**Kick-off: roaming photo booth robot**

An event-hire firm wants a photo booth that goes to the guests instead of waiting in a corner. We will build a robotic photo booth kiosk on wheels. One operator steers it by radio. Guests see themselves on a tablet, are photographed under a ring light and take their print from the front.

We expect 30 a year. It is a mid-priced product: cost matters, but a spoilt evening costs the firm more. Processes and suppliers are open.

The firm's own equipment must fit:
- Tablet: 240 x 169.5 x 7.5 mm, 0.47 kg, charging port in one short edge.
- Ring light: 480 mm outside, 354 mm inside, with two M5 threads 74 mm apart, 200 mm below its centre.
- Printer: 210 wide, 240 deep, 200 mm high, 7 kg, mains-powered. Prints, paper door and offcut bin are all on its front.

Targets:
- At most 700 x 700 mm on the floor and 2,000 mm high, to pass single doors; at most 55 kg.
- Light centred 1,350 to 1,700 mm above the floor; the tablet can be aimed by hand at least 10 degrees up and down.
- At least 0.4 m/s on a level floor, and over a square 5 mm door sill.
- A four-hour booking on one charge, at 120 W on average.
- A guest may lean with 100 N on the place where prints are collected, or shove the tablet with 50 N. It must not fall over.
- Crew may lean with 70 N on whatever holds the printer while they load paper.
- Guests can't take the tablet off without tools.
- It stops by itself for feet, furniture and the edge of a stage, and has a latching emergency stop.
- With the power off, one person can wheel it away.
- Paper is changed without tools; other service needs only hand tools.

It works indoors, in dry venues, among people who aren't watching the floor.

**Design reasoning**

**What decides the design**

The head is high, the floor area is small and guests push. A 50 N shove at the tablet, 1,495 mm up, is 75 N m at the floor. I aim for 40 kg, but size the running gear for 445 N, about 45 kg.

**Design decisions**

1. **Turning among guests.** Two driven wheels stand on the middle line, with a castor in each corner. The body then turns on the spot, and its corners sweep about 390 mm from the centre. An axle 200 mm further back would need only two castors, but would swing the front corners out to 550 mm, into people's legs.

2. **Keeping grip on six wheels.** Six rigid wheels would leave the driven pair hanging over any hollow. Each drive module therefore slides 10 mm up or down on two 10 mm rods, under two springs. A spring gives 1.57 N/mm x 24 mm = 38 N. With the modules' own weight, the driven wheels carry about 195 N and the castors 250 N. Stiffer springs would grip better, but let the body rock sooner.

3. **Crossing the sill.** With all castors trailing, the front wheels touch 186 mm ahead of the middle and the rear ones 234 mm behind, so the front pair carries 250 x 234 / 420 = 139 N. A 75 mm wheel needs a push of 0.58 of its load to mount 5 mm: 80 N, or 3.0 N m at each 150 mm drive wheel. The 51:1 gearmotors give 3 N m rated and 7.5 N m peak. The push needs a friction of 80 / 195 = 0.41. The skids of point 4 meet the sill first and take 250 x 234 / 500 = 117 N. At a friction of 0.25 on the sill, their 22-degree ramps need 0.73 of that: 85 N, or 85 / 195 = 0.44 under the tyres. The drive wheels themselves need 27 / 70 = 0.39 to climb it, plus the castors' drag, however hard the springs press. Polyurethane tyres, at the 0.4 taken for braking, would miss the 0.44 by 0.04, so the tyres are soft rubber. At 60 rpm the robot does 0.47 m/s. Two 6201 bearings straddle the middle of each tyre, so wheel load doesn't reach the gearbox; a jaw coupling takes up misalignment.

4. **Staying upright.** Castors that fit inside the skirt touch the floor 186 mm from the middle when they trail inward. On them alone the robot would hold at most 445 x 183 / 1,495 = 54 N, before its lean is counted. Four nylon skids, 4 mm off the floor, move the tipping line out to 266 mm. With the castors trailing outward, the worst case, the body leans 7 degrees before it lands, and holds 445 x (263 - 49) / 1,495 = 64 N. That takes the centre of mass as 395 mm high and 3 mm off the middle. The skids are ramped all round, so that they ride over a sill.

5. **A frame carries, the shell covers.** A load-bearing shell would save the frame, but its rear door takes 272 of 433 mm of wall, and the head's load would run through 1.5 mm sheet. Instead, four 20 x 20 x 2 aluminium tubes rise from above the castors and hold a 54 x 1.5 stainless neck in two clamps. The shove bends the neck at the upper clamp by 50 x 370 / 3,160 = 6 MPa, so its size is set by looks and by the leads inside. The shell tapers from 560 to 222 mm: wide where the castors stand, slim at the top.

6. **Paper on the guests' side.** The printer must face the front slot, yet its paper door is there too. A front door would cut through the place where prints are collected, and lifting out 7 kg for each roll is poor work. A drawer instead opens 425 mm through the rear door, and a turntable turns the printer half round to face the crew. The shelf is 1.5 mm sheet, with a 12 mm lip folded down at the rear where a hand leans.

7. **A tray that gets leaned on.** The tray is 3 mm aluminium, 174 mm wide. With 100 N at its outer bend, the knee sees 100 x 121 / 261 = 46 MPa. It hooks behind the wall on five M4 studs in a 3 mm sill plate, which spreads the moment into the 1.5 mm wall.

8. **Aiming and keeping the tablet.** Aiming is by hand, so a friction pivot does, without a motor. Two washers under 320 N hold 2 x 320 x 0.3 x 10.5 = 2,000 N mm; the tablet's weight asks about 380. A shoulder screw in a curved slot ends the tilt at 15 degrees and keeps the cradle on if the knob is unscrewed. Two nylon half frames slide over the tablet's ends, and four security screws lock them to the cradle. Adhesive alone could be peeled off.

9. **Seeing feet and edges.** Twelve range sensors look out under the skirt. Within 1,100 mm of anything seen, the robot creeps at 0.08 m/s; it halts 200 mm short. One step can bring a guest's foot 750 mm nearer, while the robot, at a friction of 0.3, runs on for 102 mm before it creeps. That takes 750 + 102 + 200 = 1,052 mm; creeping from 500 mm would come too late. Four drop sensors look at the floor 122 mm ahead of where the trailing castor wheels touch it. From full speed it needs 19 mm of reaction and 64 mm of braking, with a friction of 0.4 under the driven wheels alone, so 83 mm. Rubber contact edges go round the base.

10. **Stopping and pushing.** The stop button cuts the drive contactor and the current of both spring-applied brakes. A pull handle at the rear releases the brakes mechanically, and a push handle sits 870 mm up.

11. **Power and leads.** A 25.6 V, 24 Ah battery lies on the base deck, where its 5 kg help stability. Looms climb the rear uprights, and the head's leads run inside the neck. The printer's leads hang in a loop that follows the drawer and the half turn.

**How thirty a year are made**

- Shell, decks, castor brackets, drawer and tray: laser-cut aluminium, bent where needed. No tooling is needed; a change costs a new file.
- Base deck: 8 mm 6061-T6 plate, because only 5.5 mm of it remains outside each castor opening. Small holes are drilled, and some of them tapped.
- Wheel carriers, neck clamps, saddle and head bracket: milled 6061-T6. Wheels, housings, axles and round posts: turned.
- Sensor brackets, skids, wheel guards and tablet frame: powder-printed PA12, since their pockets and slopes would each need a mould.
- Frame and shell: TIG-welded. The screw holes in the frame's feet and under the lower neck clamp are oversize, to take up distortion.
- Bought: gearmotors, castors, bearings, slides, turntable, battery, electronics other than the controller board, sensors and fasteners.

**Order of assembly and service**

1. Screw castors and posts to the base deck. Set on the drive modules, then tighten their rods, so that the bushes set the pitch.
2. Fit guards, sensors, skids, contact edges and power parts.
3. Screw down the upper deck, which preloads the springs. Add electronics, battery, drawer and printer.
4. Bolt on the welded frame with its neck.
5. Lower the shell onto two tapered pins and drive two screws through the open door. Fit the rear panel.
6. Fit the ring light, tilt bracket and tablet.

The rear panel comes off alone for access to the motor driver. The shell lifts off only after the head, and the battery only after the drawer; I accept both, because the battery is charged in place.

**Check against the brief**

- Size: met; 572 wide, 631 long with the tray, 1,760 mm high. Door posts less than 572 + 2 x 200 = 972 mm apart would halt it, so the control program must ignore what stands beside its path.
- The firm's equipment: fits by the sizes given. The printer's feet and print exit, and the depth of the ring light's threads, are assumed and must be measured.
- Mass: to be weighed; 40 to 46 kg expected before ballast.
- Light height and aim: met; 1,520 mm and 15 degrees each way.
- Speed: met on open floor, 0.47 m/s. In a crowd, with guests within 1,100 mm, it creeps nearly all the time. Walls count too: it creeps along any passage narrower than 572 + 2 x 1,100 = 2,772 mm. There 0.08 m/s misses the 0.4 asked for; whether the firm can work with that is still to be asked.
- 5 mm sill: missed by the sum at the friction of 0.4 taken for braking, and to be tested; slippery floors may defeat it, and taller cable covers need a ramp. The soft rubber tyres should grip better, but their friction isn't measured yet; it has to be well above 0.44 on dry floors and sills.
- Four hours: 614 Wh / 120 W = 5.1 h; to be tested.
- 100 N on the tray: the robot stays down, since 100 N x 0.15 m = 15 N m and it takes about 45 to lift a castor pair. The tray holds by the sum, 46 MPa against a yield of about 160; the welded wall is to be tested.
- 50 N on the tablet: 64 N by the sum, 56 N if it weighs only 40 kg, and 60 or 53 N at the tablet's top edge, 1,580 mm up; to be tested. It rocks onto its skids from about 31 N, which guests will notice. A sudden shove gathers swing on the way, so ballast on the base deck must make up any weight short of 45 kg.
- 70 N on the open drawer: the robot may rock onto its skids, but should stand about 160 N before tipping; this and the shelf are to be tested.
- Tablet secured: met, by four security screws.
- Stopping by itself: missed in part. Table tops lie above the sensors' view at close range, and the tray stands 59 mm beyond the contact edge without one of its own. A foot put in at the last moment can be struck. The operator must watch both, and the force on a struck foot has to be measured before release. The tray's lip and sides need a contact edge, and the front and rear walls need range sensors at table height. There the disc, the fan and the speaker take up the walls, and the shell's plug has no free pole, so the sensors' places and the way for all these leads have to be worked out.
- Emergency stop: met; the button latches.
- Wheeling by hand: to be tested. The brakes release, but the wheels still turn the gearmotors, which hold it back above about 0.7 m/s.
- Paper without tools: met, with the door's key. Service with hand tools: met, if worn tyres and bearings are changed as whole wheels and hubs.
- Cost: not costed; parts and labour have yet to be priced.
- Also to be tested: the narrow deck strips at the castor openings, estimated at 175 MPa with the whole robot on one corner.

**Open points, not yet in the model below**

- Release waits for the tray's edge, the wall sensors, the ballast, the control program's rule for doorways and the measured force on a struck foot.
- It also waits for the tyres' friction to be measured, since the sill is a target. If they grip too little, the skids need flatter ramps, and the castor and drive wheels must be larger.

design.py (build123d, millimetres) builds the pieces and their assembly, and ends with product, the parts list, where each made piece names the folder of its shop programs. Its other words: bodies: what moves as one, the first standing still; joins: how the copies of a body hold; joints: a tree, each at 0 in the pose drawn; stops: copies that meet at the end of a range; couples: gears, screws, belts and cables; rolls: how it runs on the floor; springs: their two ends; cables: drawn only; order: each copy with the way it comes from, and how far; show: about six seconds of the product at work; along: threaded on before the wire is fixed; carries: the load of its use; yearly: how many are made in a year; spec: the ratings, loads, sizes and flows of such a product; drives: what moves each axis; tools: tool points with their payload. Part 1 of 4:

FILE: design.py
"""Roaming photo booth robot: a tapered aluminium body on two sprung drive wheels, with a printer inside and a tablet in a ring light on top."""

from functools import cache
from math import asin, atan, cos, degrees, radians, sin, sqrt, tan

from build123d import *


# ---------------------------------------------------------------- sizes
# Shop standards
SKIN, PLATE, THICK = 1.5, 3, 5  # sheet thicknesses
BEND_R = {0.8: 1, SKIN: 2, 2: 2.5, PLATE: 4, 4: 5}  # inside radius by thickness
LEAD = 0.5  # lead-in chamfer
PITCH = {3: 0.5, 4: 0.7, 5: 0.8, 6: 1, 8: 1.25}
TAP_DRILL = {3: 2.5, 4: 3.3, 5: 4.2, 6: 5, 8: 6.8}
CLEAR = {3: 3.4, 3.5: 4, 4: 4.5, 5: 5.5, 6: 6.6}
CLINCH = {3: (4.2, 6.3, 1.5), 4: (5.4, 7.9, 2), 5: (6.4, 8.7, 2)}  # shank, body, height
SINK = {3.5: 7, 4: 8.96, 5: 11.2}  # countersunk heads
WELDED_CLEAR = {5: 9, 6: 7.5}  # holes that meet a weldment's
WASHER = (15, 5.3, 2)  # DIN 7349, over those for M5

# Shell
SKIRT_Z, SHELL_TOP = 35, 1138
SHELL_W, SHELL_TOP_W, CORNER_R = 560, 222, 30
TAPER = (SHELL_W - SHELL_TOP_W) / 2 / (SHELL_TOP - SKIRT_Z)
LEAN = degrees(atan(TAPER))
SEAM = 60  # the weld lies this far from the rear wall
SLOT_Z, SLOT_W, SLOT_H = 435, 202, 28
DISC_Z, DISC_D, DISC_T = 834, 258, 2
CAP_W, CAP_T = 218, 12
CAP_PILOT, CAP_SCREWS, SHELL_RIM_W = (2.4, 9), 176, 25  # the cap lies on a rim in the shell's top
LINER_T, LINER_SQUEEZE = 1.5, 0.2  # felt in the cap's hole centres the shell on the neck
TRAY_T, TRAY_W, TRAY_L, TRAY_SLOPE, TRAY_LIP, LIP_BEND = 3, 174, 135, 26, 34, 101
SILL_W, SILL_H, SILL_T = 260, 70, 3  # a plate behind the wall spreads the tray's moment
HOOK, HOOK_Z, KNEE, STUD_PITCH, STUD_DROP, STUD_L = 18, -SKIN - SILL_T, 8.5, 36, 10, 10  # the tray hooks over five studs in it
CHUTE_T, CHUTE_W, CHUTE_RISE, CHUTE_L, CHUTE_BEND, CHUTE_Z = 0.8, 166, 8, 9, 100, HOOK_Z - TRAY_T  # 6 and more clear of the printer and of the print
CHUTE_LEG, CHUTE_ADJUST = 22, 3  # slots set its height either way
ROUTER_Z, ROUTER, ROUTER_HOLE_Z = 988, (64, 100, 14), 850
TAB_X, TAB_Y, TAB_W, TAB_LEG, TAB_TOE, TAB_HOLE = 114, 236, 40, 24, 9, 8.5  # welded on a jig; the rear pair lies under the door's opening
PILOT_D, PILOT_LAND, PILOT_TIP, PILOT_H, PILOT_STUD = 8, 5, 4.5, 15, 8  # the front pair drops over two tapered pins

# Rear wall
DOOR_Z, DOOR_W, DOOR_H, DOOR_GAP, DOOR_FLANGE = 448, 272, 456, 2, 12
HINGE_X, HINGE_L, LEAF_W, LEAF_T, KNUCKLE_D, HINGE_PIN = (DOOR_W - DOOR_GAP) / 2, 300, 20, 1.2, 5.2, 2.8
LOCK_X, LOCK_D, LOCK_FLAT, LOCK_GRIP, CAM_L = -101, 19, 16, 16.2, 35
JAMB_X, JAMB_W, JAMB_L, CAM_PLAY = LOCK_X - CAM_L + 12, 34, 80, 0.5
VENT_Z, VENT_X, VENT_D, VENT_W, VENT_PITCH = 728, 66, 72, 4, 8
FAN_PITCH, FAN_T, GUARD_WIRE, SPEAKER_PITCH = 71.5, 25, 1.6, 63
STOP_Z, AERIAL_Z, AERIAL_THREAD = 795, 960, 6.35  # RP-SMA, 1/4-36
HANDLE_Z, HANDLE_PITCH, HANDLE_H, HANDLE_W, HANDLE_THREAD = 870, 200, 50, 20, 14
LEAD_HOLE, LEAD_BORE = 12, 8  # grommets for single leads
PANEL_HOLE, SOCKET_HOLE = 22.3, 16.4  # IEC 60947-5-1 22 mm devices; GX16 socket

# Rear panel: it stands on the chassis, in a notch of the skirt
NOTCH_W, NOTCH_TOP, PANEL_GAP, PANEL_Y, PANEL_Z = 200, 175, 3, 247, 30
PANEL_POST, PANEL_POST_X, PANEL_SCREW_Z = 15, 86, (55, 155)
SWITCH_AT, SOCKET_AT, RELEASE_AT = (45, 105), (-50, 105), (-5, 145)

# Decks
BASE_Z, BASE_T, BASE_W, DECK_Z, DECK_W = 17, 8, 556, 190, 494  # the base deck bears the whole robot on any one corner
BASE_TOP, DECK_TOP = BASE_Z + BASE_T, DECK_Z + PLATE
EDGE_OUT, EDGE_IN, EDGE_Z = 8, 4, (BASE_Z - 2, BASE_TOP + 2)  # the safety edges on the base deck's rim lead the skirt by 6 all round
POST_D, POST_L = 14, DECK_Z - BASE_TOP
POSTS = [(x, y) for x in (-225, 225) for y in (-98, 98)] + [(0, -190)]
PANEL_POSTS = [(x, PANEL_Y - SKIN - PANEL_POST / 2) for x in (-PANEL_POST_X, PANEL_POST_X)]
GROMMETS, GROMMET_HOLE, GROMMET_BORE = [(14, 143), (-40, 222)], 30, 24  # power, signals
BATTERY, BATTERY_Y, STRAP_X = (230, 86, 155), 74, 75
BATTERY_EARS, BATTERY_EAR_W, BATTERY_STOP = (260, 60), 20, (30, 25)  # pitches of the tray's screws; width and height of its end stops
TERMINAL_X, TERMINAL_Y, TERMINAL_H, TERMINAL_THREAD, LUG_T, FUSE_REACH, FUSE_H = 25, 26, 3, 12, 1.5, 26, 16
EARTH_AT, DECK_TIE_X, DECK_TIE_Y, DECK_TIE_HOLE = (45, -64), 127, (45, 85), 5
STRAP_W, STRAP_T, STRAP_SLOT = 25, 1.2, 8
BOARD, BOARD_AT, BOARD_HOLES, STANDOFF = (110, 72, 1.6), (-62, 162), (102, 64), 12
HEADERS = {
    "J1": (-40, -29), "J2": (-29, -29), "J3": (-18, -29), "J4": (-7, -29), "J5": (4, -29), "J6": (19, -29), "J7": (36, -29),
    "J9": (-40, 29), "J8": (-29, 29), "J12": (-20, 29), "J13": (-11, 29), "J10": (8, 29), "J11": (32, 29),
}

# Sensors: their eyes stand at the rim, in the gap between the safety edge and the skirt
SENSOR_X, SENSOR_Y, SENSOR_BRACKET, SENSOR_SCREWS, SENSOR_PLAY, SENSOR_PILOT = 130, 266, (34, 6, 19), 24, 0.3, 2.2  # the bracket's length, back and height
RANGE_SENSOR, RANGE_CHIN, RANGE_PLUG, PLUG_WAY = (18, 3, 14), 2.5, 6, (14, 7)  # its lower end lies so far under the eye, its plug so far above
RANGE_REACH, RANGE_Z, RANGE_TILT = 11.5, 5.7, 20  # all 60 degrees of the field get out: from 10 down to 50 up
DROP_AT, CORNER_FOOT, CORNER_BLOCK, DROP_SENSOR, DROP_CHIN = 260, (32, 11, 4), (13, 13, 12), (10, 12, 5), 3.5
DROP_REACH, DROP_Z, DROP_TILT = 12, 7.5, 30  # each looks out along its diagonal, at the floor 122 beyond the castors' line

# Anti-tip skids under the corners: they land at 2.9 degrees, 80 outside the castors' line
SKID_Z, SKID_TOP, SKID_L, SKID_SOLE, SKID_NOSE, SKID_RAMP, SKID_INSET = 4, 14, 16, 5, 32, 22, 3
SKID_SCREWS, SKID_PILOT, SKID_ROOM = 21, (2.7, 9), 58  # the last is the castor wheel's swing at their height

# Castors: as far out as their wheels can swing inside the skirt
CASTOR_AT, CASTOR_ROOM = 210, 62.5
CASTOR_D, CASTOR_W, CASTOR_H, CASTOR_TRAIL = 75, 25, 100, 24
CASTOR_PLATE, CASTOR_HOLES, CASTOR_T, CASTOR_HUB, CASTOR_RACE, CASTOR_RACE_H = 60, 48, 2, 28, 46, 9
BRACKET_W, BRACKET_LEG, BRACKET_TOE, BRACKET_SCREW, BRACKET_PITCH = 66, 66, 93, 84, 44  # the second to fourth lie inboard of the swivel axis
BRACKET_TOP = CASTOR_H + PLATE
CASTOR_POST_L = DECK_Z - BRACKET_TOP

# Drive modules; stations are measured along the axle from the robot's middle
TRACK, WHEEL_D, TYRE_W, RIM_D, RIM_BORE, RIM_LIP, TYRE_STRETCH = 436, 150, 36, 130, 122, 138, 3
RATIO, MOTOR_D, MOTOR_PILOT, MOTOR_PCD, MOTOR_SHAFT = 51, 42, 25, 32, 8  # 42 mm planetary gearmotor face
GEARBOX_L, CAN_L, BRAKE_L, ENCODER_L = 50, 65, 25, 12
LEVER_X, LEVER_R, LEVER_SWING, RELEASE_TRAVEL = 24, 48, 12, 10  # a brake's release lever, and the pull of its cable
MOTOR_X, CARRIER, CARRIER_WALL, CARRIER_BORE = 155, (112, 62, 34), 5, 42
BEARING_D, BEARING_OD, BEARING_W, BEARING_GAP = 12, 32, 10, 6  # 6201-2RS
BEARING_X = [TRACK / 2 - BEARING_GAP / 2 - BEARING_W, TRACK / 2 + BEARING_GAP / 2]
SEAT_END = BEARING_X[1] + BEARING_W
HOUSING_X, SPIGOT, FLANGE_T, FLANGE_D, NOSE_D, HOUSING_PCD = MOTOR_X + CARRIER[2], 3, 6, 62, 41, 52
COUPLING_X, COUPLING_L, COUPLING_D, COUPLING_HUB, SPIDER_L = 165, 35, 30, 11, 10  # size 14 jaw coupling
SET_SCREW_X, SET_SCREW_L = COUPLING_X + COUPLING_HUB / 2, 6
STUB_D, STUB_L, COLLAR_D = 10, 13, 16
AXLE_X, SPACER_L, WEB_T, HUB_D, HUB_L = COUPLING_X + COUPLING_L - STUB_L, 6, 5, 28, 18
RIM_X, HUB_X = TRACK / 2 - TYRE_W / 2, SEAT_END + SPACER_L
KEY_W, KEY_L, KEY_SUNK, KEYWAY_R, KEY_TIGHT = 4, 14, 2.5, 7.8, 0.02  # DIN 6885 A, tight in the axle (P9)
STUB_KEY_W, STUB_KEY_L, STUB_KEY_SUNK, STUB_KEY_X = 3, 10, 1.8, COUPLING_X + COUPLING_L - COUPLING_HUB / 2
SHAFT_GROOVE, BORE_GROOVE = (11.5, 1.1), (33.7, 1.3)  # DIN 471 12 x 1, DIN 472 32 x 1.2
WHEEL_HOLES = (5, 80, 22)  # count, circle, diameter
WELL_X, WELL_L = RIM_X - 4, WHEEL_D - 12  # the base deck's notch for a wheel
WELL_GUARD_W, WELL_PLAY, WELL_EAR, WELL_EAR_AT, WELL_SCREW_Y = 28, 0.3, (23, 40, 5), (-16.5, 72), 82  # the guard that closes it
TRAVEL, ROD_D, ROD_X, ROD_Y = 10, 10, MOTOR_X + CARRIER[2] / 2, 44
BUSH_D, BUSH_BORE, BUSH_L, BUSH_FLANGE, BUSH_FLANGE_T = 14, 10.1, 60, 24, 3  # the spring keeps the flange on its seat
BUSH_SLEEVE, BUSH_SLEEVE_L = 16, 40  # the bush runs on inside the spring: 103 of guide for a wheel that stands 46 outboard
CARRIER_TOP, CARRIER_BOTTOM = WHEEL_D / 2 + CARRIER[1] / 2, WHEEL_D / 2 - CARRIER[1] / 2
SPRING_Z = CARRIER_TOP + BUSH_FLANGE_T
# 1.6 N/mm and 38 N each as fitted, so that the drive wheels carry 195 N and the castors the other 250 N
SPRING_D, SPRING_WIRE, SPRING_COILS, SPRING_L, SPRING_FREE = 22, 2, 13, DECK_Z - SPRING_Z, 105
BUMP_STOP, DROOP_STOP = (16, 9.6, SPRING_L - BUSH_SLEEVE_L - TRAVEL), (20, 9.6, CARRIER_BOTTOM - TRAVEL - BASE_TOP)  # outside, bore, length

# Frame
TUBE, TUBE_WALL, TUBE_INSET = 20, 2, 32
RAKE = degrees(atan(TAPER * sqrt(2)))
FOOT_W = 68  # each foot stands over a castor, on two posts
FOOT_TOP, BULKHEAD_Z, TOP_PLATE_Z = DECK_TOP + THICK, 930, 1125
UPRIGHT_L = (TOP_PLATE_Z - FOOT_TOP) / cos(radians(RAKE))
BULKHEAD_W, TOP_PLATE_W = 224, 200  # the shell passes both with 10 and more to spare
RAIL_Z, RAIL_FRONT, RAIL_END, RAIL_CLIP_AT = 640, 94, 14, (24, 101)
TIES = (100, 340, 580)  # up the rear uprights
CLIP_D, CLIP_W, CLIP_T, CLIP_SCREW = 10, 10, 1.2, 13  # P-clip for the printer's two leads
CLAMP_D, CLAMP_T, CLAMP_LUG, CLAMP_LUG_W, CLAMP_SLIT, PINCH_X = 78, 16, 56, 28, 3, 47
CLAMP_PCD = 67
CLAMP_HOLES = [(CLAMP_PCD / 2 * cos(radians(a)), CLAMP_PCD / 2 * sin(radians(a))) for a in (60, 135, 225)]
CLAMP_Z = [BULKHEAD_Z + PLATE, TOP_PLATE_Z - CLAMP_T]

# Printer and drawer
PRINTER, PRINTER_Y, EXIT_H, PRINTER_FEET = (210, 240, 200), -77, 155.5, (160, 190)
PRINT, PRINT_FEED, EXIT_W = (114, 102, 0.3), 96, 160  # 4.5 x 4 inch, from a 4.5 inch roll
SHELF_Z, SHELF_W, SHELF_SIDE, SHELF_LIP, DRAWER_Y = 266, 236, 20, 12, -15
SLIDE_L, SLIDE_H, SLIDE_T, SLIDE_HOLES, MIDDLE_OPENS, INNER_OPENS = 400, 35, 12.7, 150, 200, 225  # the printer comes out whole, and is then turned to face its keeper
SLIDE_Z, CHEEK_X, CHEEK_FOOT, CHEEK_BOLT = SHELF_Z - 11, SHELF_W / 2 + SLIDE_T, 25, 17
CHEEK_WAY_Y, CHEEK_WAY_Z, CHEEK_HOLE, CHEEK_BORE = -30, 218, 20, 15
TURNTABLE_D, TURNTABLE_RING, TURNTABLE_T, TURNTABLE_TURN, TURNTABLE_THREAD = 200, 12, 10, 180, 8
FIXED_PCD, TURNING_PCD, TURN_PLATE = 190, 164, (226, 224)
TURN_PIN_D, TURN_PIN_R, TURN_PIN_ANGLE, TURN_PIN_L, TURN_STOP_L = 7.1, 108, 20, 10, 8  # M4 clinch standoffs: one under the plate meets two on the shelf
TURN_PIN_GAP = 2 * degrees(asin(TURN_PIN_D / 2 / TURN_PIN_R))
PRINTER_Z = SHELF_Z + TURNTABLE_T + PLATE
EXIT_Z = PRINTER_Z + EXIT_H
LEAD_CLIP_Y = PRINTER_Y + 30

# Neck and head
NECK_D, NECK_WALL, NECK_TOP = 54, 1.5, 1363  # EN 10312 tube, 0.3 either way
CLAMP_BORE = NECK_D + 0.4
NECK_PORT_Z, NECK_PORT_D = 1274, 10  # the ring light's lead leaves at the back
NECK_Z = CLAMP_Z[0]
PLUG_L, PLUG_FLANGE, HEAD_BORE, HEAD_SCREWS = 75, 3, 16, (30, 20)
SADDLE_Y, SADDLE_Z, SADDLE_H, SADDLE_W, SADDLE_T = -36, 1250, 88, 44, 20
EAR_W, EAR_H, EAR_T, RING_SCREWS, RING_SCREW_Z, SADDLE_SCREW_Z = 90, 24, 8, 74, 1320, (1298, 1326)
BAND_Z, BAND_W, BAND_T = 1254, 4.6, 0.5
RING_Z, RING_Y, RING_OD, RING_ID, RING_DEPTH, CROWN = 1520, -76, 480, 354, 22, 12
LOBE_R, LOBE_Y, DIMMER, DIMMER_Y = 33, -196, (166, 44), -200
BAR_Z, BAR_X, BAR_W, BAR_H = NECK_TOP + PLUG_FLANGE, (-27, 116), 36, 32
BAR_TOP = BAR_Z + BAR_H
HEAD_POST_T, HEAD_POST_H, HEAD_POST_SCREWS = 24, 94, 18
HEAD_POST_X = BAR_X[1] - HEAD_POST_T
CHARGER, CHARGER_X, CHARGER_SCREWS = (58, 34, 15), 51, 46
TABLET, TABLET_R, TABLET_Y, TABLET_Z, SCREEN = (240, 169.5, 7.5), 10, -50, 1495, (197, 148, 1)
TILT_Z, TILT, KNOB_D, KNOB_L = 1470, 15, 56, 17
PIN_D, PIN_HEAD, FLAT_DEPTH, STOP_PIN_R, STOP_PIN_D, STOP_PIN_L = 10, (20, 4), 1, 21, 6, 10
STOP_PIN_HEAD, STOP_PIN_NECK, STOP_PIN_STUD = (10, 4.5), (3.86, 2.4), 9.5  # ISO 7379, M5: its head keeps the cradle on the post when the knob is off
FRICTION_D, FRICTION_T, DISC_SPRING_H = 32, 2, 1.2  # 320 N on two washers hold 2 N m; the tablet's weight asks 0.38
PAD, PAD_GAP, CRADLE, CRADLE_R, CRADLE_T, CRADLE_EAR_R = (140, 80, 4), 3, (156, 140), 10, 4, 30  # the pad is drawn free, and is squeezed to the gap
CRADLE_X, CRADLE_Y = HEAD_POST_X - FRICTION_T, TABLET_Y + TABLET[2] + PAD_GAP + CRADLE_T  # the ear's and the back's outer faces
BEZEL_T, BEZEL_PLAY, BEZEL_LAP = 1.6, 0.4, 3  # the frame round the tablet, in the tablet's colour; its lip laps the tablet's face and its back the cradle
BEZEL_LUG, BEZEL_SCREWS, BEZEL_RECESS = (36, 14, 4), 126, (6.5, 1.5)  # its lugs behind the cradle's corners, and their sunk screws
PORT, PORT_DEPTH, FLAT_PLUG, PLUG_NOTCH = (6, 6.7, 1.5), 2.2, (2, 10, 9), (1.5, 16)  # the charging port in the left edge, its flat angled plug and the frame's notch for it
PIN_X, KNOB_X = CRADLE_X - CRADLE_T - DISC_SPRING_H, BAR_X[1] + FRICTION_T + CRADLE_T

# Bought electrics: case, poles on its terminal strip
UNITS = {
    "Motor driver": ((76, 60, 20), 5), "Contactor": ((40, 44, 50), 3), "Fuse block": ((76, 56, 24), 8), "Charge fuse": ((30, 16, 14), 2),
    "Inverter": ((190, 95, 54), 3), "Converter 12 V": ((60, 56, 22), 2), "Converter 5 V": ((60, 56, 22), 2),
    "Amplifier": ((50, 40, 16), 3), "Receiver": ((40, 26, 12), 2), "Print server": ((90, 60, 24), 4),
    "Fuse block 12 V": ((56, 36, 22), 5), "Shell plug": ((54, 16, 16), 6), "Shunt regulator": ((50, 30, 20), 2),
}
UNIT_EAR, UNIT_T, STRIP_W, STRIP_H, POLE_PITCH = 12, 2, 14, 14, 10


def half_width(z):
    """Half the shell's width at that height."""
    return SHELL_W / 2 - TAPER * (z - SKIRT_Z)


def up_wall(z):
    """The distance up a wall from the skirt to that height."""
    return (z - SKIRT_Z) / cos(radians(LEAN))


def frame_reach(z):
    """From the middle to an upright's inner face, along the diagonal."""
    return (half_width(z) - TUBE_INSET) * sqrt(2) - TUBE / 2 / cos(radians(RAKE))


def grid(x_pitch, y_pitch, at=(0, 0)):
    """The corners of a rectangle of holes."""
    return [(at[0] + i * x_pitch / 2, at[1] + j * y_pitch / 2) for i in (-1, 1) for j in (-1, 1)]


def bolt_circle(d):
    return grid(d / sqrt(2), d / sqrt(2))


def plan(places):
    return [(p.position.X, p.position.Y) for p in places]


def unit_holes(name):
    (length, width, _), _ = UNITS[name]
    reach = length + UNIT_EAR
    return grid(reach, width - 16) if length > 70 else [(-reach / 2, 0), (reach / 2, 0)]


# ---------------------------------------------------------------- where things are
FLIP = Rot(180, 0, 0)
SIDES = [Rot(0, 0, 180), Rot(0, 0, 0)]  # left, right
CORNERS = [Rot(0, 0, 90 * k) for k in range(4)]
FRONT = Pos(0, -SHELL_W / 2, SKIRT_Z) * Rot(90 - LEAN, 0, 0)  # x across the wall, y up it, z out of it
RIGHT, REAR = Rot(0, 0, 90) * FRONT, Rot(0, 0, 180) * FRONT
ALONG_X = Location(Plane.YZ)  # z along +x, y up
FACING = Location(Plane.XZ)  # z toward the front, y up
AXLES = [side * Pos(0, 0, WHEEL_D / 2) * ALONG_X for side in SIDES]
CASTORS = [Pos(x, y, CASTOR_H) for x, y in grid(2 * CASTOR_AT, 2 * CASTOR_AT)]
BRACKETS = [Pos(x, y, BASE_TOP) * SIDES[x > 0] for x, y in plan(CASTORS)]
BRACKET_HOLES = [(-BRACKET_SCREW, y) for y in (-BRACKET_PITCH / 2, BRACKET_PITCH / 2)]
RODS = [side * Pos(ROD_X, y, 0) for side in SIDES for y in (-ROD_Y, ROD_Y)]
SENSORS = [corner * Pos(x, SENSOR_Y, BASE_TOP) for corner in CORNERS for x in (-SENSOR_X, 0, SENSOR_X)]  # rear, left, front, right
SENSOR_HOLES = [(-SENSOR_SCREWS / 2, 0), (SENSOR_SCREWS / 2, 0)]
RANGE_EYE = Pos(0, RANGE_REACH, RANGE_Z) * Rot(RANGE_TILT, 0, 0)  # on its bracket, looking along y
DROPS = [corner * Pos(DROP_AT, DROP_AT, BASE_TOP) * Rot(0, 0, -45) for corner in CORNERS]
DROP_EYE = Pos(0, DROP_REACH, DROP_Z) * Rot(-DROP_TILT, 0, 0)
SKID_HOLES = [(-SKID_SCREWS / 2, 0), (SKID_SCREWS / 2, 0)]
WELL_HOLES = [(WELL_EAR_AT[0], y) for y in (-WELL_SCREW_Y, WELL_SCREW_Y)]
TABS = [side * Pos(x, TAB_Y, DECK_TOP) * Rot(0, 0, 90) for side in SIDES for x in (-TAB_X, TAB_X)]  # front, rear
FEET = [corner * Pos(CASTOR_AT, CASTOR_AT, DECK_TOP) for corner in CORNERS]
FOOT_HOLES = [(way * CASTOR_HOLES / 2, -way * CASTOR_HOLES / 2) for way in (1, -1)]
CASTOR_NUT_HOLES = [(x, x) for x, _ in FOOT_HOLES]
CHEEKS = [Pos(0, DRAWER_Y, DECK_TOP) * side * Pos(CHEEK_X, 0, 0) for side in SIDES]
SLIDES = [Pos(x, DRAWER_Y, SLIDE_Z) * Location(Plane((0, 0, 0), (0, 1, 0), (-x, 0, 0))) for x in (-CHEEK_X, CHEEK_X)]
SLIDE_ROW = [-SLIDE_HOLES, 0, SLIDE_HOLES]
SILL = FRONT * Pos(0, up_wall(SLOT_Z) - SLOT_H / 2, 0)
STUDS = [(k * STUD_PITCH, -STUD_DROP) for k in range(-2, 3)]
DOOR = REAR * Pos(0, up_wall(DOOR_Z), 0)
HINGE, LOCK = DOOR * Pos(HINGE_X, 0, 0), DOOR * Pos(LOCK_X, 0, 0)
FIXED_LEAF_HOLES = [(12, y) for y in (-105, -35, 35, 105)]
MOVING_LEAF_HOLES = [(-12, y) for y in (-135, -45, 45, 135)]
FAN, SPEAKER = (REAR * Pos(x, up_wall(VENT_Z), 0) for x in (VENT_X, -VENT_X))
STOP, HANDLE, AERIAL = (REAR * Pos(0, up_wall(z), 0) for z in (STOP_Z, HANDLE_Z, AERIAL_Z))
HANDLE_HOLES = [(-HANDLE_PITCH / 2, 0), (HANDLE_PITCH / 2, 0)]
PANEL = Pos(0, PANEL_Y, 0) * Rot(0, 0, 180) * FACING
PANEL_HOLES = [(x, z) for x, _ in PANEL_POSTS for z in PANEL_SCREW_Z]
SWITCH, SOCKET, RELEASE = (PANEL * Pos(*at, 0) for at in (SWITCH_AT, SOCKET_AT, RELEASE_AT))
TURNTABLE = Pos(0, PRINTER_Y, SHELF_Z)
RAIL_CLIP = Pos(*RAIL_CLIP_AT, RAIL_Z) * Rot(0, 180, 0) * Rot(0, 0, 90)
ROUTER_HOLE = RIGHT * Pos(0, up_wall(ROUTER_HOLE_Z), 0)
RING = Pos(0, RING_Y, RING_Z) * FACING
PIVOT = Pos(0, 0, TILT_Z) * ALONG_X
TABLET_FACE = Pos(0, TABLET_Y, TABLET_Z) * FACING
TABLET_PORT = Pos(-TABLET[0] / 2, TABLET_Y + PORT_DEPTH, TABLET_Z) * FACING
PLUS, MINUS = (Pos(way * TERMINAL_X, BATTERY_Y + TERMINAL_Y, BASE_TOP + SKIN + BATTERY[2] + TERMINAL_H) * Rot(0, 0, -90 * way) for way in (-1, 1))
EARTH = Pos(*EARTH_AT, DECK_TOP) * Rot(0, 0, -90)
HUNG = Rot(0, 180, 0)
UNIT_AT = {
    "Motor driver": Pos(-58, 180, BASE_TOP) * Rot(0, 0, 180), "Contactor": Pos(35, 172, BASE_TOP) * Rot(0, 0, 180), "Charge fuse": Pos(40, 218, BASE_TOP),  # behind the rear panel
    "Shunt regulator": Pos(99, 191, BASE_TOP) * Rot(0, 0, 90),  # the base deck is its heat sink
    "Fuse block": Pos(72, 196, DECK_TOP) * Rot(0, 0, 180), "Fuse block 12 V": Pos(-70, 120, RAIL_Z) * HUNG, "Shell plug": Pos(12, 132, RAIL_Z) * HUNG,  # just inside the door
    "Inverter": Pos(0, -122, DECK_TOP), "Converter 12 V": Pos(-65, -25, DECK_TOP), "Converter 5 V": Pos(65, -25, DECK_TOP),
    "Amplifier": Pos(0, 70, BULKHEAD_Z) * HUNG, "Receiver": Pos(-78, 0, BULKHEAD_Z) * HUNG * Rot(0, 0, -90), "Print server": Pos(0, -78, BULKHEAD_Z) * HUNG,
}


def spots(places, points, z=0, turn=Rot()):
    """A place at each point of a hole pattern, in each of the places."""
    return [place * Pos(x, y, z) * turn for place in places for x, y in points]


def level(points, z, turn=Rot()):
    return spots([Pos()], points, z, turn)


def behind(screws, grip):
    """The nuts for those screws, on the far side of what they clamp."""
    return [screw * Pos(0, 0, -grip) * FLIP for screw in screws]


def quadrant(place):
    """Sorts places as the castors are."""
    return place.position.X > 0, place.position.Y > 0


def unit_screws(*names):
    return [screw for name in names for screw in spots([UNIT_AT[name]], unit_holes(name), UNIT_T)]


def on_axles(*stations, turn=Rot()):
    return [axle * Pos(0, 0, x) * turn for axle in AXLES for x in stations]


UPRIGHT_FOOT = (half_width(FOOT_TOP) - TUBE_INSET) * sqrt(2)
AT = {name: [place] for name, place in UNIT_AT.items()}
AT |= {
    "Castor fork": [castor * Rot(0, 0, -90) for castor in CASTORS],
    "Castor screw": spots(CASTORS, grid(CASTOR_HOLES, CASTOR_HOLES), -CASTOR_T, FLIP),
    "Castor nut": sorted(spots(FEET, CASTOR_NUT_HOLES, BRACKET_TOP - DECK_TOP), key=quadrant),
    "Castor post": sorted(spots(FEET, FOOT_HOLES, BRACKET_TOP - DECK_TOP), key=quadrant),
    "Bracket screw": spots(BRACKETS, BRACKET_HOLES, -BASE_T, FLIP),
    "Deck post": level(POSTS, BASE_TOP),
    "Panel post": level(PANEL_POSTS, BASE_TOP),
    "Lower post screw": level(POSTS + PANEL_POSTS, BASE_Z, FLIP),
    "Post screw": level(POSTS + PANEL_POSTS, DECK_TOP),
    "Panel screw": spots([PANEL], PANEL_HOLES),
    "Guide rod": level(plan(RODS), BASE_TOP),
    "Lower rod screw": level(plan(RODS), BASE_Z, FLIP),
    "Rod screw": level(plan(RODS), DECK_TOP),
    "Guide bush": level(plan(RODS), CARRIER_TOP),
    "Spring": level(plan(RODS), SPRING_Z),
    "Bump stop": level(plan(RODS), DECK_Z - BUMP_STOP[2]),
    "Droop stop": level(plan(RODS), BASE_TOP),
    "Motor screw": spots(AXLES, bolt_circle(MOTOR_PCD), MOTOR_X + CARRIER_WALL),
    "Housing screw": spots(AXLES, bolt_circle(HOUSING_PCD), HOUSING_X + FLANGE_T),
    "Motor set screw": spots(AXLES, [(0, MOTOR_SHAFT / 2 - STUB_KEY_SUNK + STUB_KEY_W + SET_SCREW_L)], SET_SCREW_X, Rot(-90, 0, 0)),
    "Stub key": spots(AXLES, [(0, STUB_D / 2 - STUB_KEY_SUNK)], STUB_KEY_X, Rot(-90, 0, 0)),
    "Wheel key": spots(AXLES, [(0, BEARING_D / 2 - KEY_SUNK)], HUB_X + HUB_L / 2, Rot(-90, 0, 0)),
    "Wheel guard": [side * Pos(BASE_W / 2, 0, BASE_TOP) for side in SIDES],
    "Range sensor": [bracket * RANGE_EYE for bracket in SENSORS],
    "Sensor screw": spots(SENSORS, SENSOR_HOLES, -BASE_T, FLIP),
    "Drop sensor": [bracket * DROP_EYE for bracket in DROPS],
    "Skid": spots(DROPS, [(0, 0)], -BASE_TOP),
    "Skid screw": spots(DROPS, SKID_HOLES, CORNER_FOOT[2]),
    "Battery tray screw": level(grid(*BATTERY_EARS, (0, BATTERY_Y)), BASE_TOP + SKIN),
    "Battery strap": level([(-STRAP_X, BATTERY_Y), (STRAP_X, BATTERY_Y)], BASE_Z),
    "Base unit screw": unit_screws("Motor driver", "Contactor", "Charge fuse", "Shunt regulator"),
    "Terminal screw": spots([PLUS, MINUS], [(0, 0)], LUG_T),
    "Deck unit screw": unit_screws("Inverter", "Converter 12 V", "Converter 5 V", "Fuse block"),
    "Bulkhead unit screw": unit_screws("Amplifier", "Receiver"),
    "Server screw": unit_screws("Print server"),
    "Rail screw": [*unit_screws("Fuse block 12 V", "Shell plug"), RAIL_CLIP * Pos(CLIP_SCREW, 0, 2 * CLIP_T)],
    "Deck tie": level([(DECK_TIE_X, y) for y in DECK_TIE_Y], DECK_Z),
    "Cheek grommet": spots(CHEEKS, [(PLATE, CHEEK_WAY_Y)], CHEEK_WAY_Z - DECK_TOP, ALONG_X),
    "Deck grommet": level(GROMMETS, DECK_TOP),
    "Board standoff": level(grid(*BOARD_HOLES, BOARD_AT), DECK_Z),
    "Board screw": level(grid(*BOARD_HOLES, BOARD_AT), DECK_Z + STANDOFF + BOARD[2]),
    "Cheek screw": spots(CHEEKS, [(CHEEK_BOLT, y) for y in SLIDE_ROW], PLATE),
    "Slide screw": spots(SLIDES, [(x, 0) for x in SLIDE_ROW], -PLATE, FLIP),
    "Shelf screw": spots(SLIDES, [(x, 0) for x in SLIDE_ROW], SLIDE_T + SKIN),
    "Turntable screw": spots([TURNTABLE], bolt_circle(FIXED_PCD), -SKIN, FLIP),
    "Turn plate screw": spots([TURNTABLE], bolt_circle(TURNING_PCD), TURNTABLE_T + PLATE),
    "Turn pin": [TURNTABLE * Rot(0, 0, TURN_PIN_ANGLE) * Pos(TURN_PIN_R, 0, TURNTABLE_T + PLATE) * FLIP],
    "Turn stop": [TURNTABLE * Rot(0, 0, TURN_PIN_ANGLE + angle) * Pos(TURN_PIN_R, 0, -SKIN) for angle in (-TURN_PIN_GAP, TURNTABLE_TURN + TURN_PIN_GAP)],
    "Upright": [corner * Rot(0, 0, 45) * Pos(UPRIGHT_FOOT, 0, FOOT_TOP) * Rot(0, -RAKE, 0) for corner in CORNERS],
    "Foot screw": spots(FEET, FOOT_HOLES, THICK),
    "Neck clamp": [Pos(0, 0, z) for z in CLAMP_Z],
    "Clamp washer": level(CLAMP_HOLES, BULKHEAD_Z, FLIP),
    "Lower clamp screw": level(CLAMP_HOLES, BULKHEAD_Z - WASHER[2], FLIP),
    "Upper clamp screw": level(CLAMP_HOLES, TOP_PLATE_Z + THICK),
    "Pinch screw": [Pos(PINCH_X, -CLAMP_LUG_W / 2, z + CLAMP_T / 2) * Rot(90, 0, 0) for z in CLAMP_Z],
    "Neck pin screw": [Pos(1 - CLAMP_D / 2, 0, NECK_Z + CLAMP_T / 2) * Rot(0, -90, 0)],
    "Pilot pin": TABS[:2],
    "Tab screw": spots(TABS[2:], [(0, 0)], PLATE),
    "Handle screw": spots([HANDLE], HANDLE_HOLES, -SKIN - PLATE, FLIP),
    "Tray stud": spots([SILL], STUDS, -SKIN, FLIP),
    "Wall hinge screw": spots([HINGE], FIXED_LEAF_HOLES, LEAF_T),
    "Door hinge screw": spots([HINGE], MOVING_LEAF_HOLES, LEAF_T),
    "Fan screw": spots([FAN], grid(FAN_PITCH, FAN_PITCH)),
    "Speaker screw": spots([SPEAKER], grid(SPEAKER_PITCH, SPEAKER_PITCH)),
    "Cap screw": level(grid(CAP_SCREWS, CAP_SCREWS), SHELL_TOP - PLATE, FLIP),
    "Saddle screw": [Pos(0, SADDLE_Y, z) * FACING for z in SADDLE_SCREW_Z],
    "Ring screw": [Pos(x, SADDLE_Y + EAR_T, RING_SCREW_Z) * Rot(-90, 0, 0) for x in (-RING_SCREWS / 2, RING_SCREWS / 2)],
    "LED board": [RING * corner for corner in CORNERS],
    "Diffuser": [RING * corner for corner in CORNERS[1:]],
    "Bar screw": level(grid(*HEAD_SCREWS), BAR_TOP),
    "Head post screw": level([(HEAD_POST_X + HEAD_POST_T / 2, y) for y in (-HEAD_POST_SCREWS / 2, HEAD_POST_SCREWS / 2)], BAR_Z, FLIP),
    "Charger screw": level([(CHARGER_X + x, 0) for x in (-CHARGER_SCREWS / 2, CHARGER_SCREWS / 2)], BAR_TOP + CHARGER[2] - 4),
    "Tablet frame": [TABLET_FACE * side for side in SIDES],
    "Security screw": spots([TABLET_FACE], grid(BEZEL_SCREWS, BEZEL_SCREWS), TABLET_Y - CRADLE_Y - BEZEL_LUG[2] + BEZEL_RECESS[1], FLIP),
    "Cradle nut": spots([TABLET_FACE], grid(BEZEL_SCREWS, BEZEL_SCREWS), -TABLET[2] - PAD_GAP),
}
AT |= {
    "Bracket nut": behind(AT["Bracket screw"], BASE_T + PLATE),
    "Guard screw": spots(AT["Wheel guard"], WELL_HOLES, WELL_EAR[2]),
    "Loom tie": [AT["Upright"][1] * Pos(0, 0, z) for z in TIES],
    "Lead tie": [AT["Upright"][0] * Pos(0, 0, z) * Rot(0, 0, 90) for z in TIES],
    "Deck unit nut": behind(AT["Deck unit screw"], UNIT_T + PLATE),
    "Bulkhead nut": behind(AT["Bulkhead unit screw"], UNIT_T + PLATE),
    "Server nut": behind(AT["Server screw"], UNIT_T + PLATE),
    "Rail nut": level(plan(AT["Rail screw"]), RAIL_Z + PLATE),
    "Cheek nut": behind(AT["Cheek screw"], 2 * PLATE),
    "Tab nut": level(plan(TABS), DECK_Z, FLIP),
    "Tray nut": [stud * Pos(0, 0, SILL_T + TRAY_T + CHUTE_T) for stud in AT["Tray stud"]],
    "Wall hinge nut": behind(AT["Wall hinge screw"], LEAF_T + SKIN),
    "Door hinge nut": behind(AT["Door hinge screw"], LEAF_T + SKIN),
    "Fan nut": behind(AT["Fan screw"], SKIN + FAN_T + GUARD_WIRE),
    "Speaker nut": behind(AT["Speaker screw"], SKIN + 3),
}

# ---------------------------------------------------------------- sketches and features that pieces share
UP, DOWN = (Align.CENTER, Align.CENTER, Align.MIN), (Align.CENTER, Align.CENTER, Align.MAX)


def folded(path, t):
    """The section of a bent sheet: one face follows the path, and the metal lies to the left of it."""
    points = [Vector(*p) for p in path]
    lefts = [Vector(0, 0, 1).cross(b - a).normalized() for a, b in zip(points, points[1:])]
    pairs = list(zip([lefts[0], *lefts], [*lefts, lefts[-1]]))
    others = [p + (a + b) * (t / (1 + a.dot(b))) for p, (a, b) in zip(points, pairs)]
    with BuildSketch() as section:
        Polygon(*points, *reversed(others), align=None)
        for p, q, (a, b) in list(zip(points, others, pairs))[1:-1]:
            inner, outer = (q, p) if a.cross(b).Z > 0 else (p, q)
            fillet(section.vertices().sort_by_distance(inner)[0], BEND_R[t])
            fillet(section.vertices().sort_by_distance(outer)[0], BEND_R[t] + t)
    return section.sketch


def turned(*profile):
    """The half section of a turned piece, from (diameter, z) points."""
    with BuildSketch(Plane.XZ) as section:
        Polygon(*[(d / 2, z) for d, z in profile], align=None)
    return section.sketch


def land(d, z0, z1, first=0, last=0):
    """A diameter from z0 to z1 for a turned profile; first and last are chamfers, negative in a bore."""
    way = 1 if z1 > z0 else -1
    start = [(d - 2 * first, z0), (d, z0 + way * abs(first))] if first else [(d, z0)]
    return start + ([(d, z1 - way * abs(last)), (d - 2 * last, z1)] if last else [(d, z1)])


def sector(r, start, end):
    """A slice of a disc between two angles."""
    with BuildSketch() as piece:
        with BuildLine():
            arc = CenterArc((0, 0), r, start, end - start)
            Polyline(arc @ 1, (0, 0), arc @ 0)
        make_face()
    return piece.sketch


def step(point, angle, length):
    return point[0] + length * cos(radians(angle)), point[1] + length * sin(radians(angle))


def holes(points, d):
    """Round holes in the sketch at hand."""
    with Locations(*points):
        Circle(d / 2, mode=Mode.SUBTRACT)


def drill(places, d, depth):
    """Holes that run from each place down its z."""
    with Locations(*places):
        Cylinder(d / 2, depth, align=DOWN, mode=Mode.SUBTRACT)


def tap_drill_depth(size, depth):
    return depth + 3 * PITCH[size]


def tap(places, size, depth):
    """Blind tapped holes, drilled three pitches deeper than the thread."""
    drill(places, size, depth)
    drill(places, TAP_DRILL[size], tap_drill_depth(size, depth))


def vent_slots():
    """Slots that fill a circle."""
    with BuildSketch() as slots:
        for k in range(-4, 5):
            with Locations((0, k * VENT_PITCH)):
                SlotOverall(round(2 * sqrt((VENT_D / 2) ** 2 - (k * VENT_PITCH) ** 2)) - 2, VENT_W)
    return slots.sketch


# ---------------------------------------------------------------- shell
def shell_body(inset, past):
    """The tapered body inside a skin of that thickness, with corners of one radius."""
    low, high = SKIRT_Z - 20, SHELL_TOP + 20
    with BuildPart() as body:
        with BuildSketch(Plane.XY.offset(low)):
            width = 2 * (half_width(low) - inset / cos(radians(LEAN)))
            Rectangle(width, width)
        extrude(amount=high - low, taper=LEAN)
        fillet([e for e in body.edges() if e.bounding_box().size.Z > 1], CORNER_R - inset)
        split(bisect_by=Plane.XY.offset(SKIRT_Z - past), keep=Keep.TOP)
        split(bisect_by=Plane.XY.offset(SHELL_TOP + past), keep=Keep.BOTTOM)
    return body.part


def make_front_shell():
    with BuildPart() as shell:
        add(shell_body(0, 0))
        add(shell_body(SKIN, 1), mode=Mode.SUBTRACT)
        split(bisect_by=Plane(REAR).offset(-SEAM), keep=Keep.BOTTOM)
        with BuildSketch(Plane(FRONT)):
            with Locations((0, up_wall(SLOT_Z))):
                SlotOverall(SLOT_W, SLOT_H)
        extrude(amount=-2 * SKIN, mode=Mode.SUBTRACT)
        drill([ROUTER_HOLE], LEAD_HOLE, 2 * SKIN)
    return shell.part


def make_rear_shell():
    with BuildPart() as shell:
        add(shell_body(0, 0))
        add(shell_body(SKIN, 1), mode=Mode.SUBTRACT)
        split(bisect_by=Plane(REAR).offset(-SEAM), keep=Keep.TOP)
        with BuildSketch(Plane(DOOR)):
            RectangleRounded(DOOR_W, DOOR_H, 2)
        extrude(amount=-2 * SKIN, mode=Mode.SUBTRACT)
        for place in (FAN, SPEAKER):
            extrude(place * vent_slots(), amount=-2 * SKIN, mode=Mode.SUBTRACT)
        drill(AT["Fan screw"] + AT["Speaker screw"], CLEAR[4], 2 * SKIN)
        drill(spots([HINGE], FIXED_LEAF_HOLES), CLINCH[3][0], 2 * SKIN)
        drill([STOP], PANEL_HOLE, 2 * SKIN)
        drill(spots([HANDLE], HANDLE_HOLES), CLEAR[6], 2 * SKIN)
        drill([AERIAL], AERIAL_THREAD + 0.25, 2 * SKIN)
        with BuildSketch(Plane(REAR)):
            RectangleRounded(NOTCH_W, 2 * up_wall(NOTCH_TOP), PANEL_GAP)
        extrude(amount=-2 * SKIN, mode=Mode.SUBTRACT)
    return shell.part

def make_shell_rim():
    """It squares the shell's top for welding, and carries the cap."""
    width = 2 * (half_width(SHELL_TOP) - SKIN / cos(radians(LEAN)))
    with BuildPart() as rim:
        with BuildSketch():
            RectangleRounded(width, width, CORNER_R - 1)
            RectangleRounded(width - 2 * SHELL_RIM_W, width - 2 * SHELL_RIM_W, SHELL_RIM_W, mode=Mode.SUBTRACT)
        extrude(amount=PLATE)
        with Locations(*level(plan(AT["Cap screw"]), 0, FLIP)):
            CounterSinkHole(CLEAR[3.5] / 2, SINK[3.5] / 2, PLATE, 90)
    return rim.part


def make_handle_plate():
    with BuildPart() as plate:
        with BuildSketch():
            RectangleRounded(HANDLE_PITCH + 30, 40, 8)
            holes(HANDLE_HOLES, CLEAR[6])
        extrude(amount=PLATE)
    return plate.part


def make_rear_panel():
    """y is up from the floor and z is aft. Its wings are cut to the lean of the wall, and close the notch's sides."""
    side, top = NOTCH_W / 2 - PANEL_GAP - SKIN, NOTCH_TOP - PANEL_GAP
    wing = [(z, half_width(z) - PANEL_Y) for z in (PANEL_Z, top)]
    with BuildPart() as panel:
        extrude(Plane.XZ.offset(-PANEL_Z) * folded([(side, 2 * wing[0][1]), (side, 0), (-side, 0), (-side, 2 * wing[0][1])], SKIN), amount=PANEL_Z - top)
        with BuildSketch(Plane.YZ):
            Polygon(*wing, (top, NOTCH_W), (PANEL_Z, NOTCH_W), align=None)
        extrude(amount=NOTCH_W, both=True, mode=Mode.SUBTRACT)
        drill(level(PANEL_HOLES, 0), CLEAR[4], SKIN)
        drill([Pos(SWITCH_AT)], PANEL_HOLE, SKIN)
        drill([Pos(SOCKET_AT), Pos(RELEASE_AT)], SOCKET_HOLE, SKIN)
        with BuildSketch():  # it passes over the middle range sensor and its leads
            with Locations((0, BASE_TOP)):
                RectangleRounded(SENSOR_BRACKET[0] + 2 * PANEL_GAP, 2 * (SENSOR_BRACKET[2] + PANEL_GAP), PANEL_GAP)
        extrude(amount=-SKIN, mode=Mode.SUBTRACT)
    return panel.part


def make_shell_tab():
    heel = (half_width(DECK_TOP) - SKIN / cos(radians(LEAN)) - TAB_Y, 0)
    with BuildPart() as tab:
        extrude(Plane.XZ * folded([(-TAB_TOE, 0), heel, step(heel, 90 + LEAN, TAB_LEG)], PLATE), amount=TAB_W / 2, both=True)
        drill([Pos(0, 0, PLATE)], TAB_HOLE, PLATE)
    return tab.part


def make_door():
    width, reach = DOOR_W - 2 * DOOR_GAP, DOOR_H / 2 - DOOR_GAP
    with BuildPart() as door:
        extrude(Plane.YZ * folded([(reach, -DOOR_FLANGE), (reach, 0), (-reach, 0), (-reach, -DOOR_FLANGE)], SKIN), amount=width / 2, both=True)
        with BuildSketch():
            with Locations((LOCK_X, 0)):  # double D for a 19 mm cam lock
                Circle(LOCK_D / 2 + 0.2)
                Rectangle(2 * LOCK_D, LOCK_FLAT + 0.4, mode=Mode.INTERSECT)
            with Locations((0, -DOOR_H / 3)), GridLocations(70, 1.5 * VENT_PITCH, 3, 6):  # air inlet
                SlotOverall(58, VENT_W)
        extrude(amount=-SKIN, mode=Mode.SUBTRACT)
        drill(spots([Pos(HINGE_X, 0)], MOVING_LEAF_HOLES), CLINCH[3][0], SKIN)
    return door.part


def make_door_jamb():
    """The door shuts on its flat, and the lock's cam turns in behind its edge."""
    with BuildPart() as jamb:
        extrude(Plane.XZ * folded([(0, SKIN + CAM_PLAY - LOCK_GRIP), (0, 0), (-JAMB_W, 0)], SKIN), amount=JAMB_L / 2, both=True)
    return jamb.part


def make_sill_plate():
    with BuildPart() as plate:
        with BuildSketch():
            with Locations((0, -SILL_H / 2)):
                RectangleRounded(SILL_W, SILL_H, 8)
            holes(STUDS, 4)
        extrude(amount=SILL_T)
    return plate.part


def make_print_tray():
    """Drawn on the slot's sill: y up the wall, z out of it."""
    fall = TRAY_SLOPE + LEAN
    knee = (KNEE, HOOK_Z)
    end = step(knee, 90 + fall, TRAY_L)
    tip = step(end, 90 + fall - LIP_BEND, TRAY_LIP)
    with BuildPart() as tray:
        extrude(Plane.YZ * folded([tip, end, knee, (-HOOK, HOOK_Z)], TRAY_T), amount=TRAY_W / 2, both=True)
        ends = tray.edges().filter_by(lambda e: abs(e.length - TRAY_T) < 0.01)
        fillet(ends.sort_by_distance((0, *tip))[:2], 12)
        drill(level(STUDS, HOOK_Z), CLEAR[4], TRAY_T)
    return tray.part


def make_print_chute():
    """Its lip dips toward the printer, so a print that droops rides up it."""
    knee = (CHUTE_RISE, CHUTE_Z)
    with BuildPart() as chute:
        extrude(Plane.YZ * folded([step(knee, -CHUTE_BEND, CHUTE_L), knee, (-CHUTE_LEG, CHUTE_Z)], CHUTE_T), amount=CHUTE_W / 2, both=True)
        with BuildSketch(Plane.XY.offset(CHUTE_Z)):
            with Locations(*STUDS):
                SlotCenterToCenter(2 * CHUTE_ADJUST, CLEAR[4], rotation=90)
        extrude(amount=-CHUTE_T, mode=Mode.SUBTRACT)
    return chute.part


def make_disc():
    with BuildPart() as disc:
        with BuildSketch():
            Circle(DISC_D / 2)
        extrude(amount=DISC_T)
    return disc.part


def make_cap():
    with BuildPart() as cap:
        with BuildSketch():
            RectangleRounded(CAP_W, CAP_W, CORNER_R - SKIN)
            Circle(NECK_D / 2 + LINER_T - LINER_SQUEEZE, mode=Mode.SUBTRACT)
        extrude(amount=CAP_T)
        drill(level(plan(AT["Cap screw"]), 0, FLIP), *CAP_PILOT)
    return cap.part


# ---------------------------------------------------------------- chassis
BASE_WINDOWS = [  # middle and size of the cut-outs that lighten the decks
    *[((x, -160), (88, 170)) for x in (-58, 58)], *[((x, -23), (130, 76)) for x in (-74, 74)], *[((x, -106), (84, 62)) for x in (-162, 162)],
    ((0, BATTERY_Y), (104, 70)), ((-58, 180), (68, 50)), ((60, 143), (90, 20)), *[((x, 106), (52, 62)) for x in (-178, 178)],
]
DECK_WINDOWS = [
    *[((x, 0), (42, 150)) for x in (-211, 211)], *[((x, -198), (130, 46)) for x in (-82, 82)], ((0, -122), (170, 70)),
    *[(at, (40, 96)) for at in grid(366, 232)], *[((x, -25), (46, 46)) for x in (-65, 65)], (BOARD_AT, (80, 50)), ((72, 196), (62, 42)),
]


BASE_DRILLED = [  # diameter and points of the holes that are too small for the laser
    (CLEAR[5], plan(AT["Bracket screw"] + RODS)), (CLEAR[3.5], plan(AT["Skid screw"])),
    (CLEAR[3], [(x, y) for x, y in plan(AT["Sensor screw"]) if abs(y) > WELL_L / 2]),
]
BASE_TAPPED = plan(AT["Base unit screw"] + AT["Battery tray screw"] + AT["Guard screw"])


def make_base_deck():
    with BuildPart() as deck:
        with BuildSketch() as plate:
            RectangleRounded(BASE_W, BASE_W, CORNER_R)
            with GridLocations(BASE_W, 0, 2, 1):  # with its guard off, a drive module slides out sideways with its rods
                RectangleRounded(BASE_W - 2 * WELL_X, WELL_L, 6, mode=Mode.SUBTRACT)
            fillet(plate.vertices().filter_by(lambda v: abs(v.X) > BASE_W / 2 - 1 and abs(v.Y) < WHEEL_D), 2)
            holes(plan(CASTORS), 2 * CASTOR_ROOM)
            with Locations(*grid(2 * STRAP_X, BATTERY[1] + STRAP_SLOT - 1, (0, BATTERY_Y))):
                SlotCenterToCenter(STRAP_W, STRAP_SLOT, mode=Mode.SUBTRACT)
            for at, size in BASE_WINDOWS:
                with Locations(at):
                    RectangleRounded(*size, 8, mode=Mode.SUBTRACT)
            holes(POSTS + PANEL_POSTS, CLEAR[6])
            for d, points in BASE_DRILLED:
                holes(points, d)
            holes(BASE_TAPPED, 4)
        extrude(amount=BASE_T)
    return deck.part


def make_wheel_guard():
    """It closes a wheel's notch, and carries the rim on across it for the safety edges and a range sensor. x is outboard."""
    with BuildPart() as guard:
        with Locations((-WELL_GUARD_W / 2, 0)):
            Box(WELL_GUARD_W, WELL_L - 2 * WELL_PLAY, BASE_T, align=DOWN)
        chamfer(guard.edges().filter_by(Axis.Z), 1)
        with BuildSketch():
            with Locations((WELL_EAR_AT[0], 0)), GridLocations(0, 2 * WELL_EAR_AT[1], 1, 2):
                RectangleRounded(*WELL_EAR[:2], 4)
            holes(WELL_HOLES, CLEAR[4])
        extrude(amount=WELL_EAR[2])
        drill(spots([Pos(SENSOR_Y - BASE_W / 2, 0) * Rot(0, 0, 90)], SENSOR_HOLES), CLEAR[3], BASE_T)
    return guard.part


def make_skid():
    """Drawn on the floor under its corner bracket, y outward. It is ramped all round, so it rides over a sill from any side."""
    ramp = (SKID_NOSE - SKID_SOLE) / 2 * tan(radians(SKID_RAMP))
    with BuildPart() as skid:
        with BuildSketch(Plane.XY.offset(SKID_Z + ramp)) as nose:
            with Locations((0, -SKID_INSET)):
                SlotCenterToCenter(SKID_L, SKID_NOSE)
        extrude(amount=SKID_TOP - SKID_Z - ramp)
        extrude(nose.sketch, amount=-ramp, taper=90 - SKID_RAMP)
        with BuildSketch(Plane.XY.offset(SKID_TOP)):  # the neck stands clear of the safety edge's lip
            SlotOverall(*CORNER_FOOT[:2])
        extrude(amount=BASE_Z - SKID_TOP)
        drill([Pos(0, (CASTOR_AT - DROP_AT) * sqrt(2), BASE_Z)], 2 * SKID_ROOM, BASE_Z)
        drill(level(SKID_HOLES, BASE_Z), *SKID_PILOT)
    return skid.part


def make_castor_bracket():
    """Drawn about the swivel axis, with x outboard."""
    top = CASTOR_H - BASE_TOP
    with BuildPart() as bracket:
        extrude(Plane.XZ * folded([(-BRACKET_TOE, 0), (-BRACKET_LEG, 0), (-BRACKET_LEG, top), (BRACKET_W / 2, top)], PLATE), amount=BRACKET_W / 2, both=True)
        drill(level(grid(CASTOR_HOLES, CASTOR_HOLES), top + PLATE), CLEAR[6], PLATE)
        drill(level(BRACKET_HOLES, PLATE), CLINCH[5][0], PLATE)
    return bracket.part


def make_battery_tray():
    """Two walls and two end stops hold the battery all round; the straps only hold it down."""
    (stop_w, stop_h), room = BATTERY_STOP, SKIN + BEND_R[SKIN]
    wall, end = BATTERY[1] / 2 + room, BATTERY[0] / 2 + room
    with BuildPart() as tray:
        extrude(Plane.YZ * folded([(-wall, 40), (-wall, 0), (wall, 0), (wall, 40)], SKIN), amount=BATTERY[0] / 2 - 2 * room, both=True)
        extrude(Plane.XZ * folded([(-end, stop_h), (-end, 0), (end, 0), (end, stop_h)], SKIN), amount=stop_w / 2, both=True)
        with BuildSketch():
            with GridLocations(0, BATTERY_EARS[1], 1, 2):
                RectangleRounded(BATTERY_EARS[0] + 16, BATTERY_EAR_W, 4)
        extrude(amount=SKIN)
        with BuildSketch():  # the straps pass through the walls
            with GridLocations(2 * STRAP_X, 2 * wall, 2, 2):
                RectangleRounded(STRAP_W + 4, 14, 2)
        extrude(amount=40, mode=Mode.SUBTRACT)
        drill(level(grid(*BATTERY_EARS), SKIN), CLEAR[4], SKIN)
    return tray.part


def make_upper_deck():
    with BuildPart() as deck:
        with BuildSketch():
            RectangleRounded(DECK_W, DECK_W, CORNER_R)
            with Locations((0, BATTERY_Y)):  # with the drawer taken off, the battery lifts out through this and the door
                RectangleRounded(BATTERY[0] + 6, BATTERY[1] + 8, 4, mode=Mode.SUBTRACT)
            for at, size in DECK_WINDOWS:
                with Locations(at):
                    RectangleRounded(*size, 8, mode=Mode.SUBTRACT)
            holes(GROMMETS, GROMMET_HOLE)
            holes(POSTS + PANEL_POSTS + plan(AT["Foot screw"]), CLEAR[6])
            holes(plan(RODS), CLEAR[5])
            holes([EARTH_AT], 4)
            holes(plan(AT["Deck tie"]), DECK_TIE_HOLE)
            holes(plan(AT["Cheek nut"] + AT["Tab nut"]), CLINCH[5][0])
            holes(plan(AT["Deck unit nut"]), CLINCH[4][0])
            holes(plan(AT["Board standoff"]), CLINCH[3][0])
        extrude(amount=PLATE)
    return deck.part


POST_THREAD, ROD_THREAD, ROD_SIZE = 15, 11, ROD_D - 0.06


def round_post(length):
    with BuildPart() as post:
        revolve(turned((0, 0), *land(POST_D, 0, length, LEAD, LEAD), (0, length)))
        tap([FLIP, Pos(0, 0, length)], 6, POST_THREAD)
    return post.part


def make_deck_post():
    return round_post(POST_L)


def make_castor_post():
    return round_post(CASTOR_POST_L)


def make_panel_post():
    with BuildPart() as post:
        Box(PANEL_POST, PANEL_POST, POST_L, align=UP)
        tap([FLIP, Pos(0, 0, POST_L)], 6, POST_THREAD)
        drill([Pos(0, PANEL_POST / 2, z - BASE_TOP) * Rot(-90, 0, 0) for z in PANEL_SCREW_Z], 4, PANEL_POST)
    return post.part


def make_guide_rod():
    with BuildPart() as rod:
        revolve(turned((0, 0), *land(ROD_SIZE, 0, POST_L, LEAD, LEAD), (0, POST_L)))
        tap([FLIP, Pos(0, 0, POST_L)], 5, ROD_THREAD)
    return rod.part


def make_sensor_bracket():
    """A sloping pocket aims the sensor; the nose that carries it reaches over the safety edge's lip."""
    (length, back, height), (width, depth, tall) = SENSOR_BRACKET, RANGE_SENSOR
    lip = BASE_W / 2 - EDGE_IN - SENSOR_Y - 0.5, EDGE_Z[1] - BASE_TOP + 0.5
    with BuildPart() as bracket:
        with Locations((0, -back)):
            Box(length, back + RANGE_REACH, height, align=(Align.CENTER, Align.MIN, Align.MIN))
        fillet(bracket.edges().filter_by(Axis.Z).group_by(Axis.Y)[0], 3)
        split(bisect_by=Plane(RANGE_EYE * FACING).offset(depth / 2), keep=Keep.TOP)
        with Locations((0, *lip)):
            Box(length, RANGE_REACH, height, align=(Align.CENTER, Align.MIN, Align.MAX), mode=Mode.SUBTRACT)
        with Locations(RANGE_EYE * Pos(0, 0, tall - RANGE_CHIN + SENSOR_PLAY)):
            Box(width + 2 * SENSOR_PLAY, 2 * depth, height, align=DOWN, mode=Mode.SUBTRACT)
        with Locations((RANGE_EYE * Pos(0, -depth, RANGE_PLUG)).position):  # the way out for its leads
            Box(PLUG_WAY[0], length, PLUG_WAY[1], mode=Mode.SUBTRACT)
        drill(level(SENSOR_HOLES, height), SENSOR_PILOT, height)
    return bracket.part


def make_corner_bracket():
    """A sloping cradle aims the drop sensor over the safety edge; the screws through its foot hold the skid too."""
    width, depth, tall = DROP_SENSOR
    with BuildPart() as bracket:
        with BuildSketch():
            SlotOverall(*CORNER_FOOT[:2])
            holes(SKID_HOLES, CLEAR[3.5])
        extrude(amount=CORNER_FOOT[2])
        with Locations((0, -CORNER_FOOT[1] / 2)):
            Box(*CORNER_BLOCK, align=(Align.CENTER, Align.MIN, Align.MIN))
        with Locations(DROP_EYE * Pos(0, 0, -DROP_CHIN)):
            Box(width + 2 * SENSOR_PLAY, 2 * (depth + SENSOR_PLAY), 2 * tall, align=UP, mode=Mode.SUBTRACT)
    return bracket.part


def make_controller_board():
    with BuildPart() as board:
        with BuildSketch():
            Rectangle(*BOARD[:2])
            holes(grid(*BOARD_HOLES), 3.2)
        extrude(amount=BOARD[2])
    return board.part


# ---------------------------------------------------------------- drive modules
HOUSING_THREAD, KEY_WAY_D = 12, 8


def carrier_outline():
    with BuildSketch() as outline:
        RectangleRounded(*CARRIER[:2], 3)
    return outline.sketch
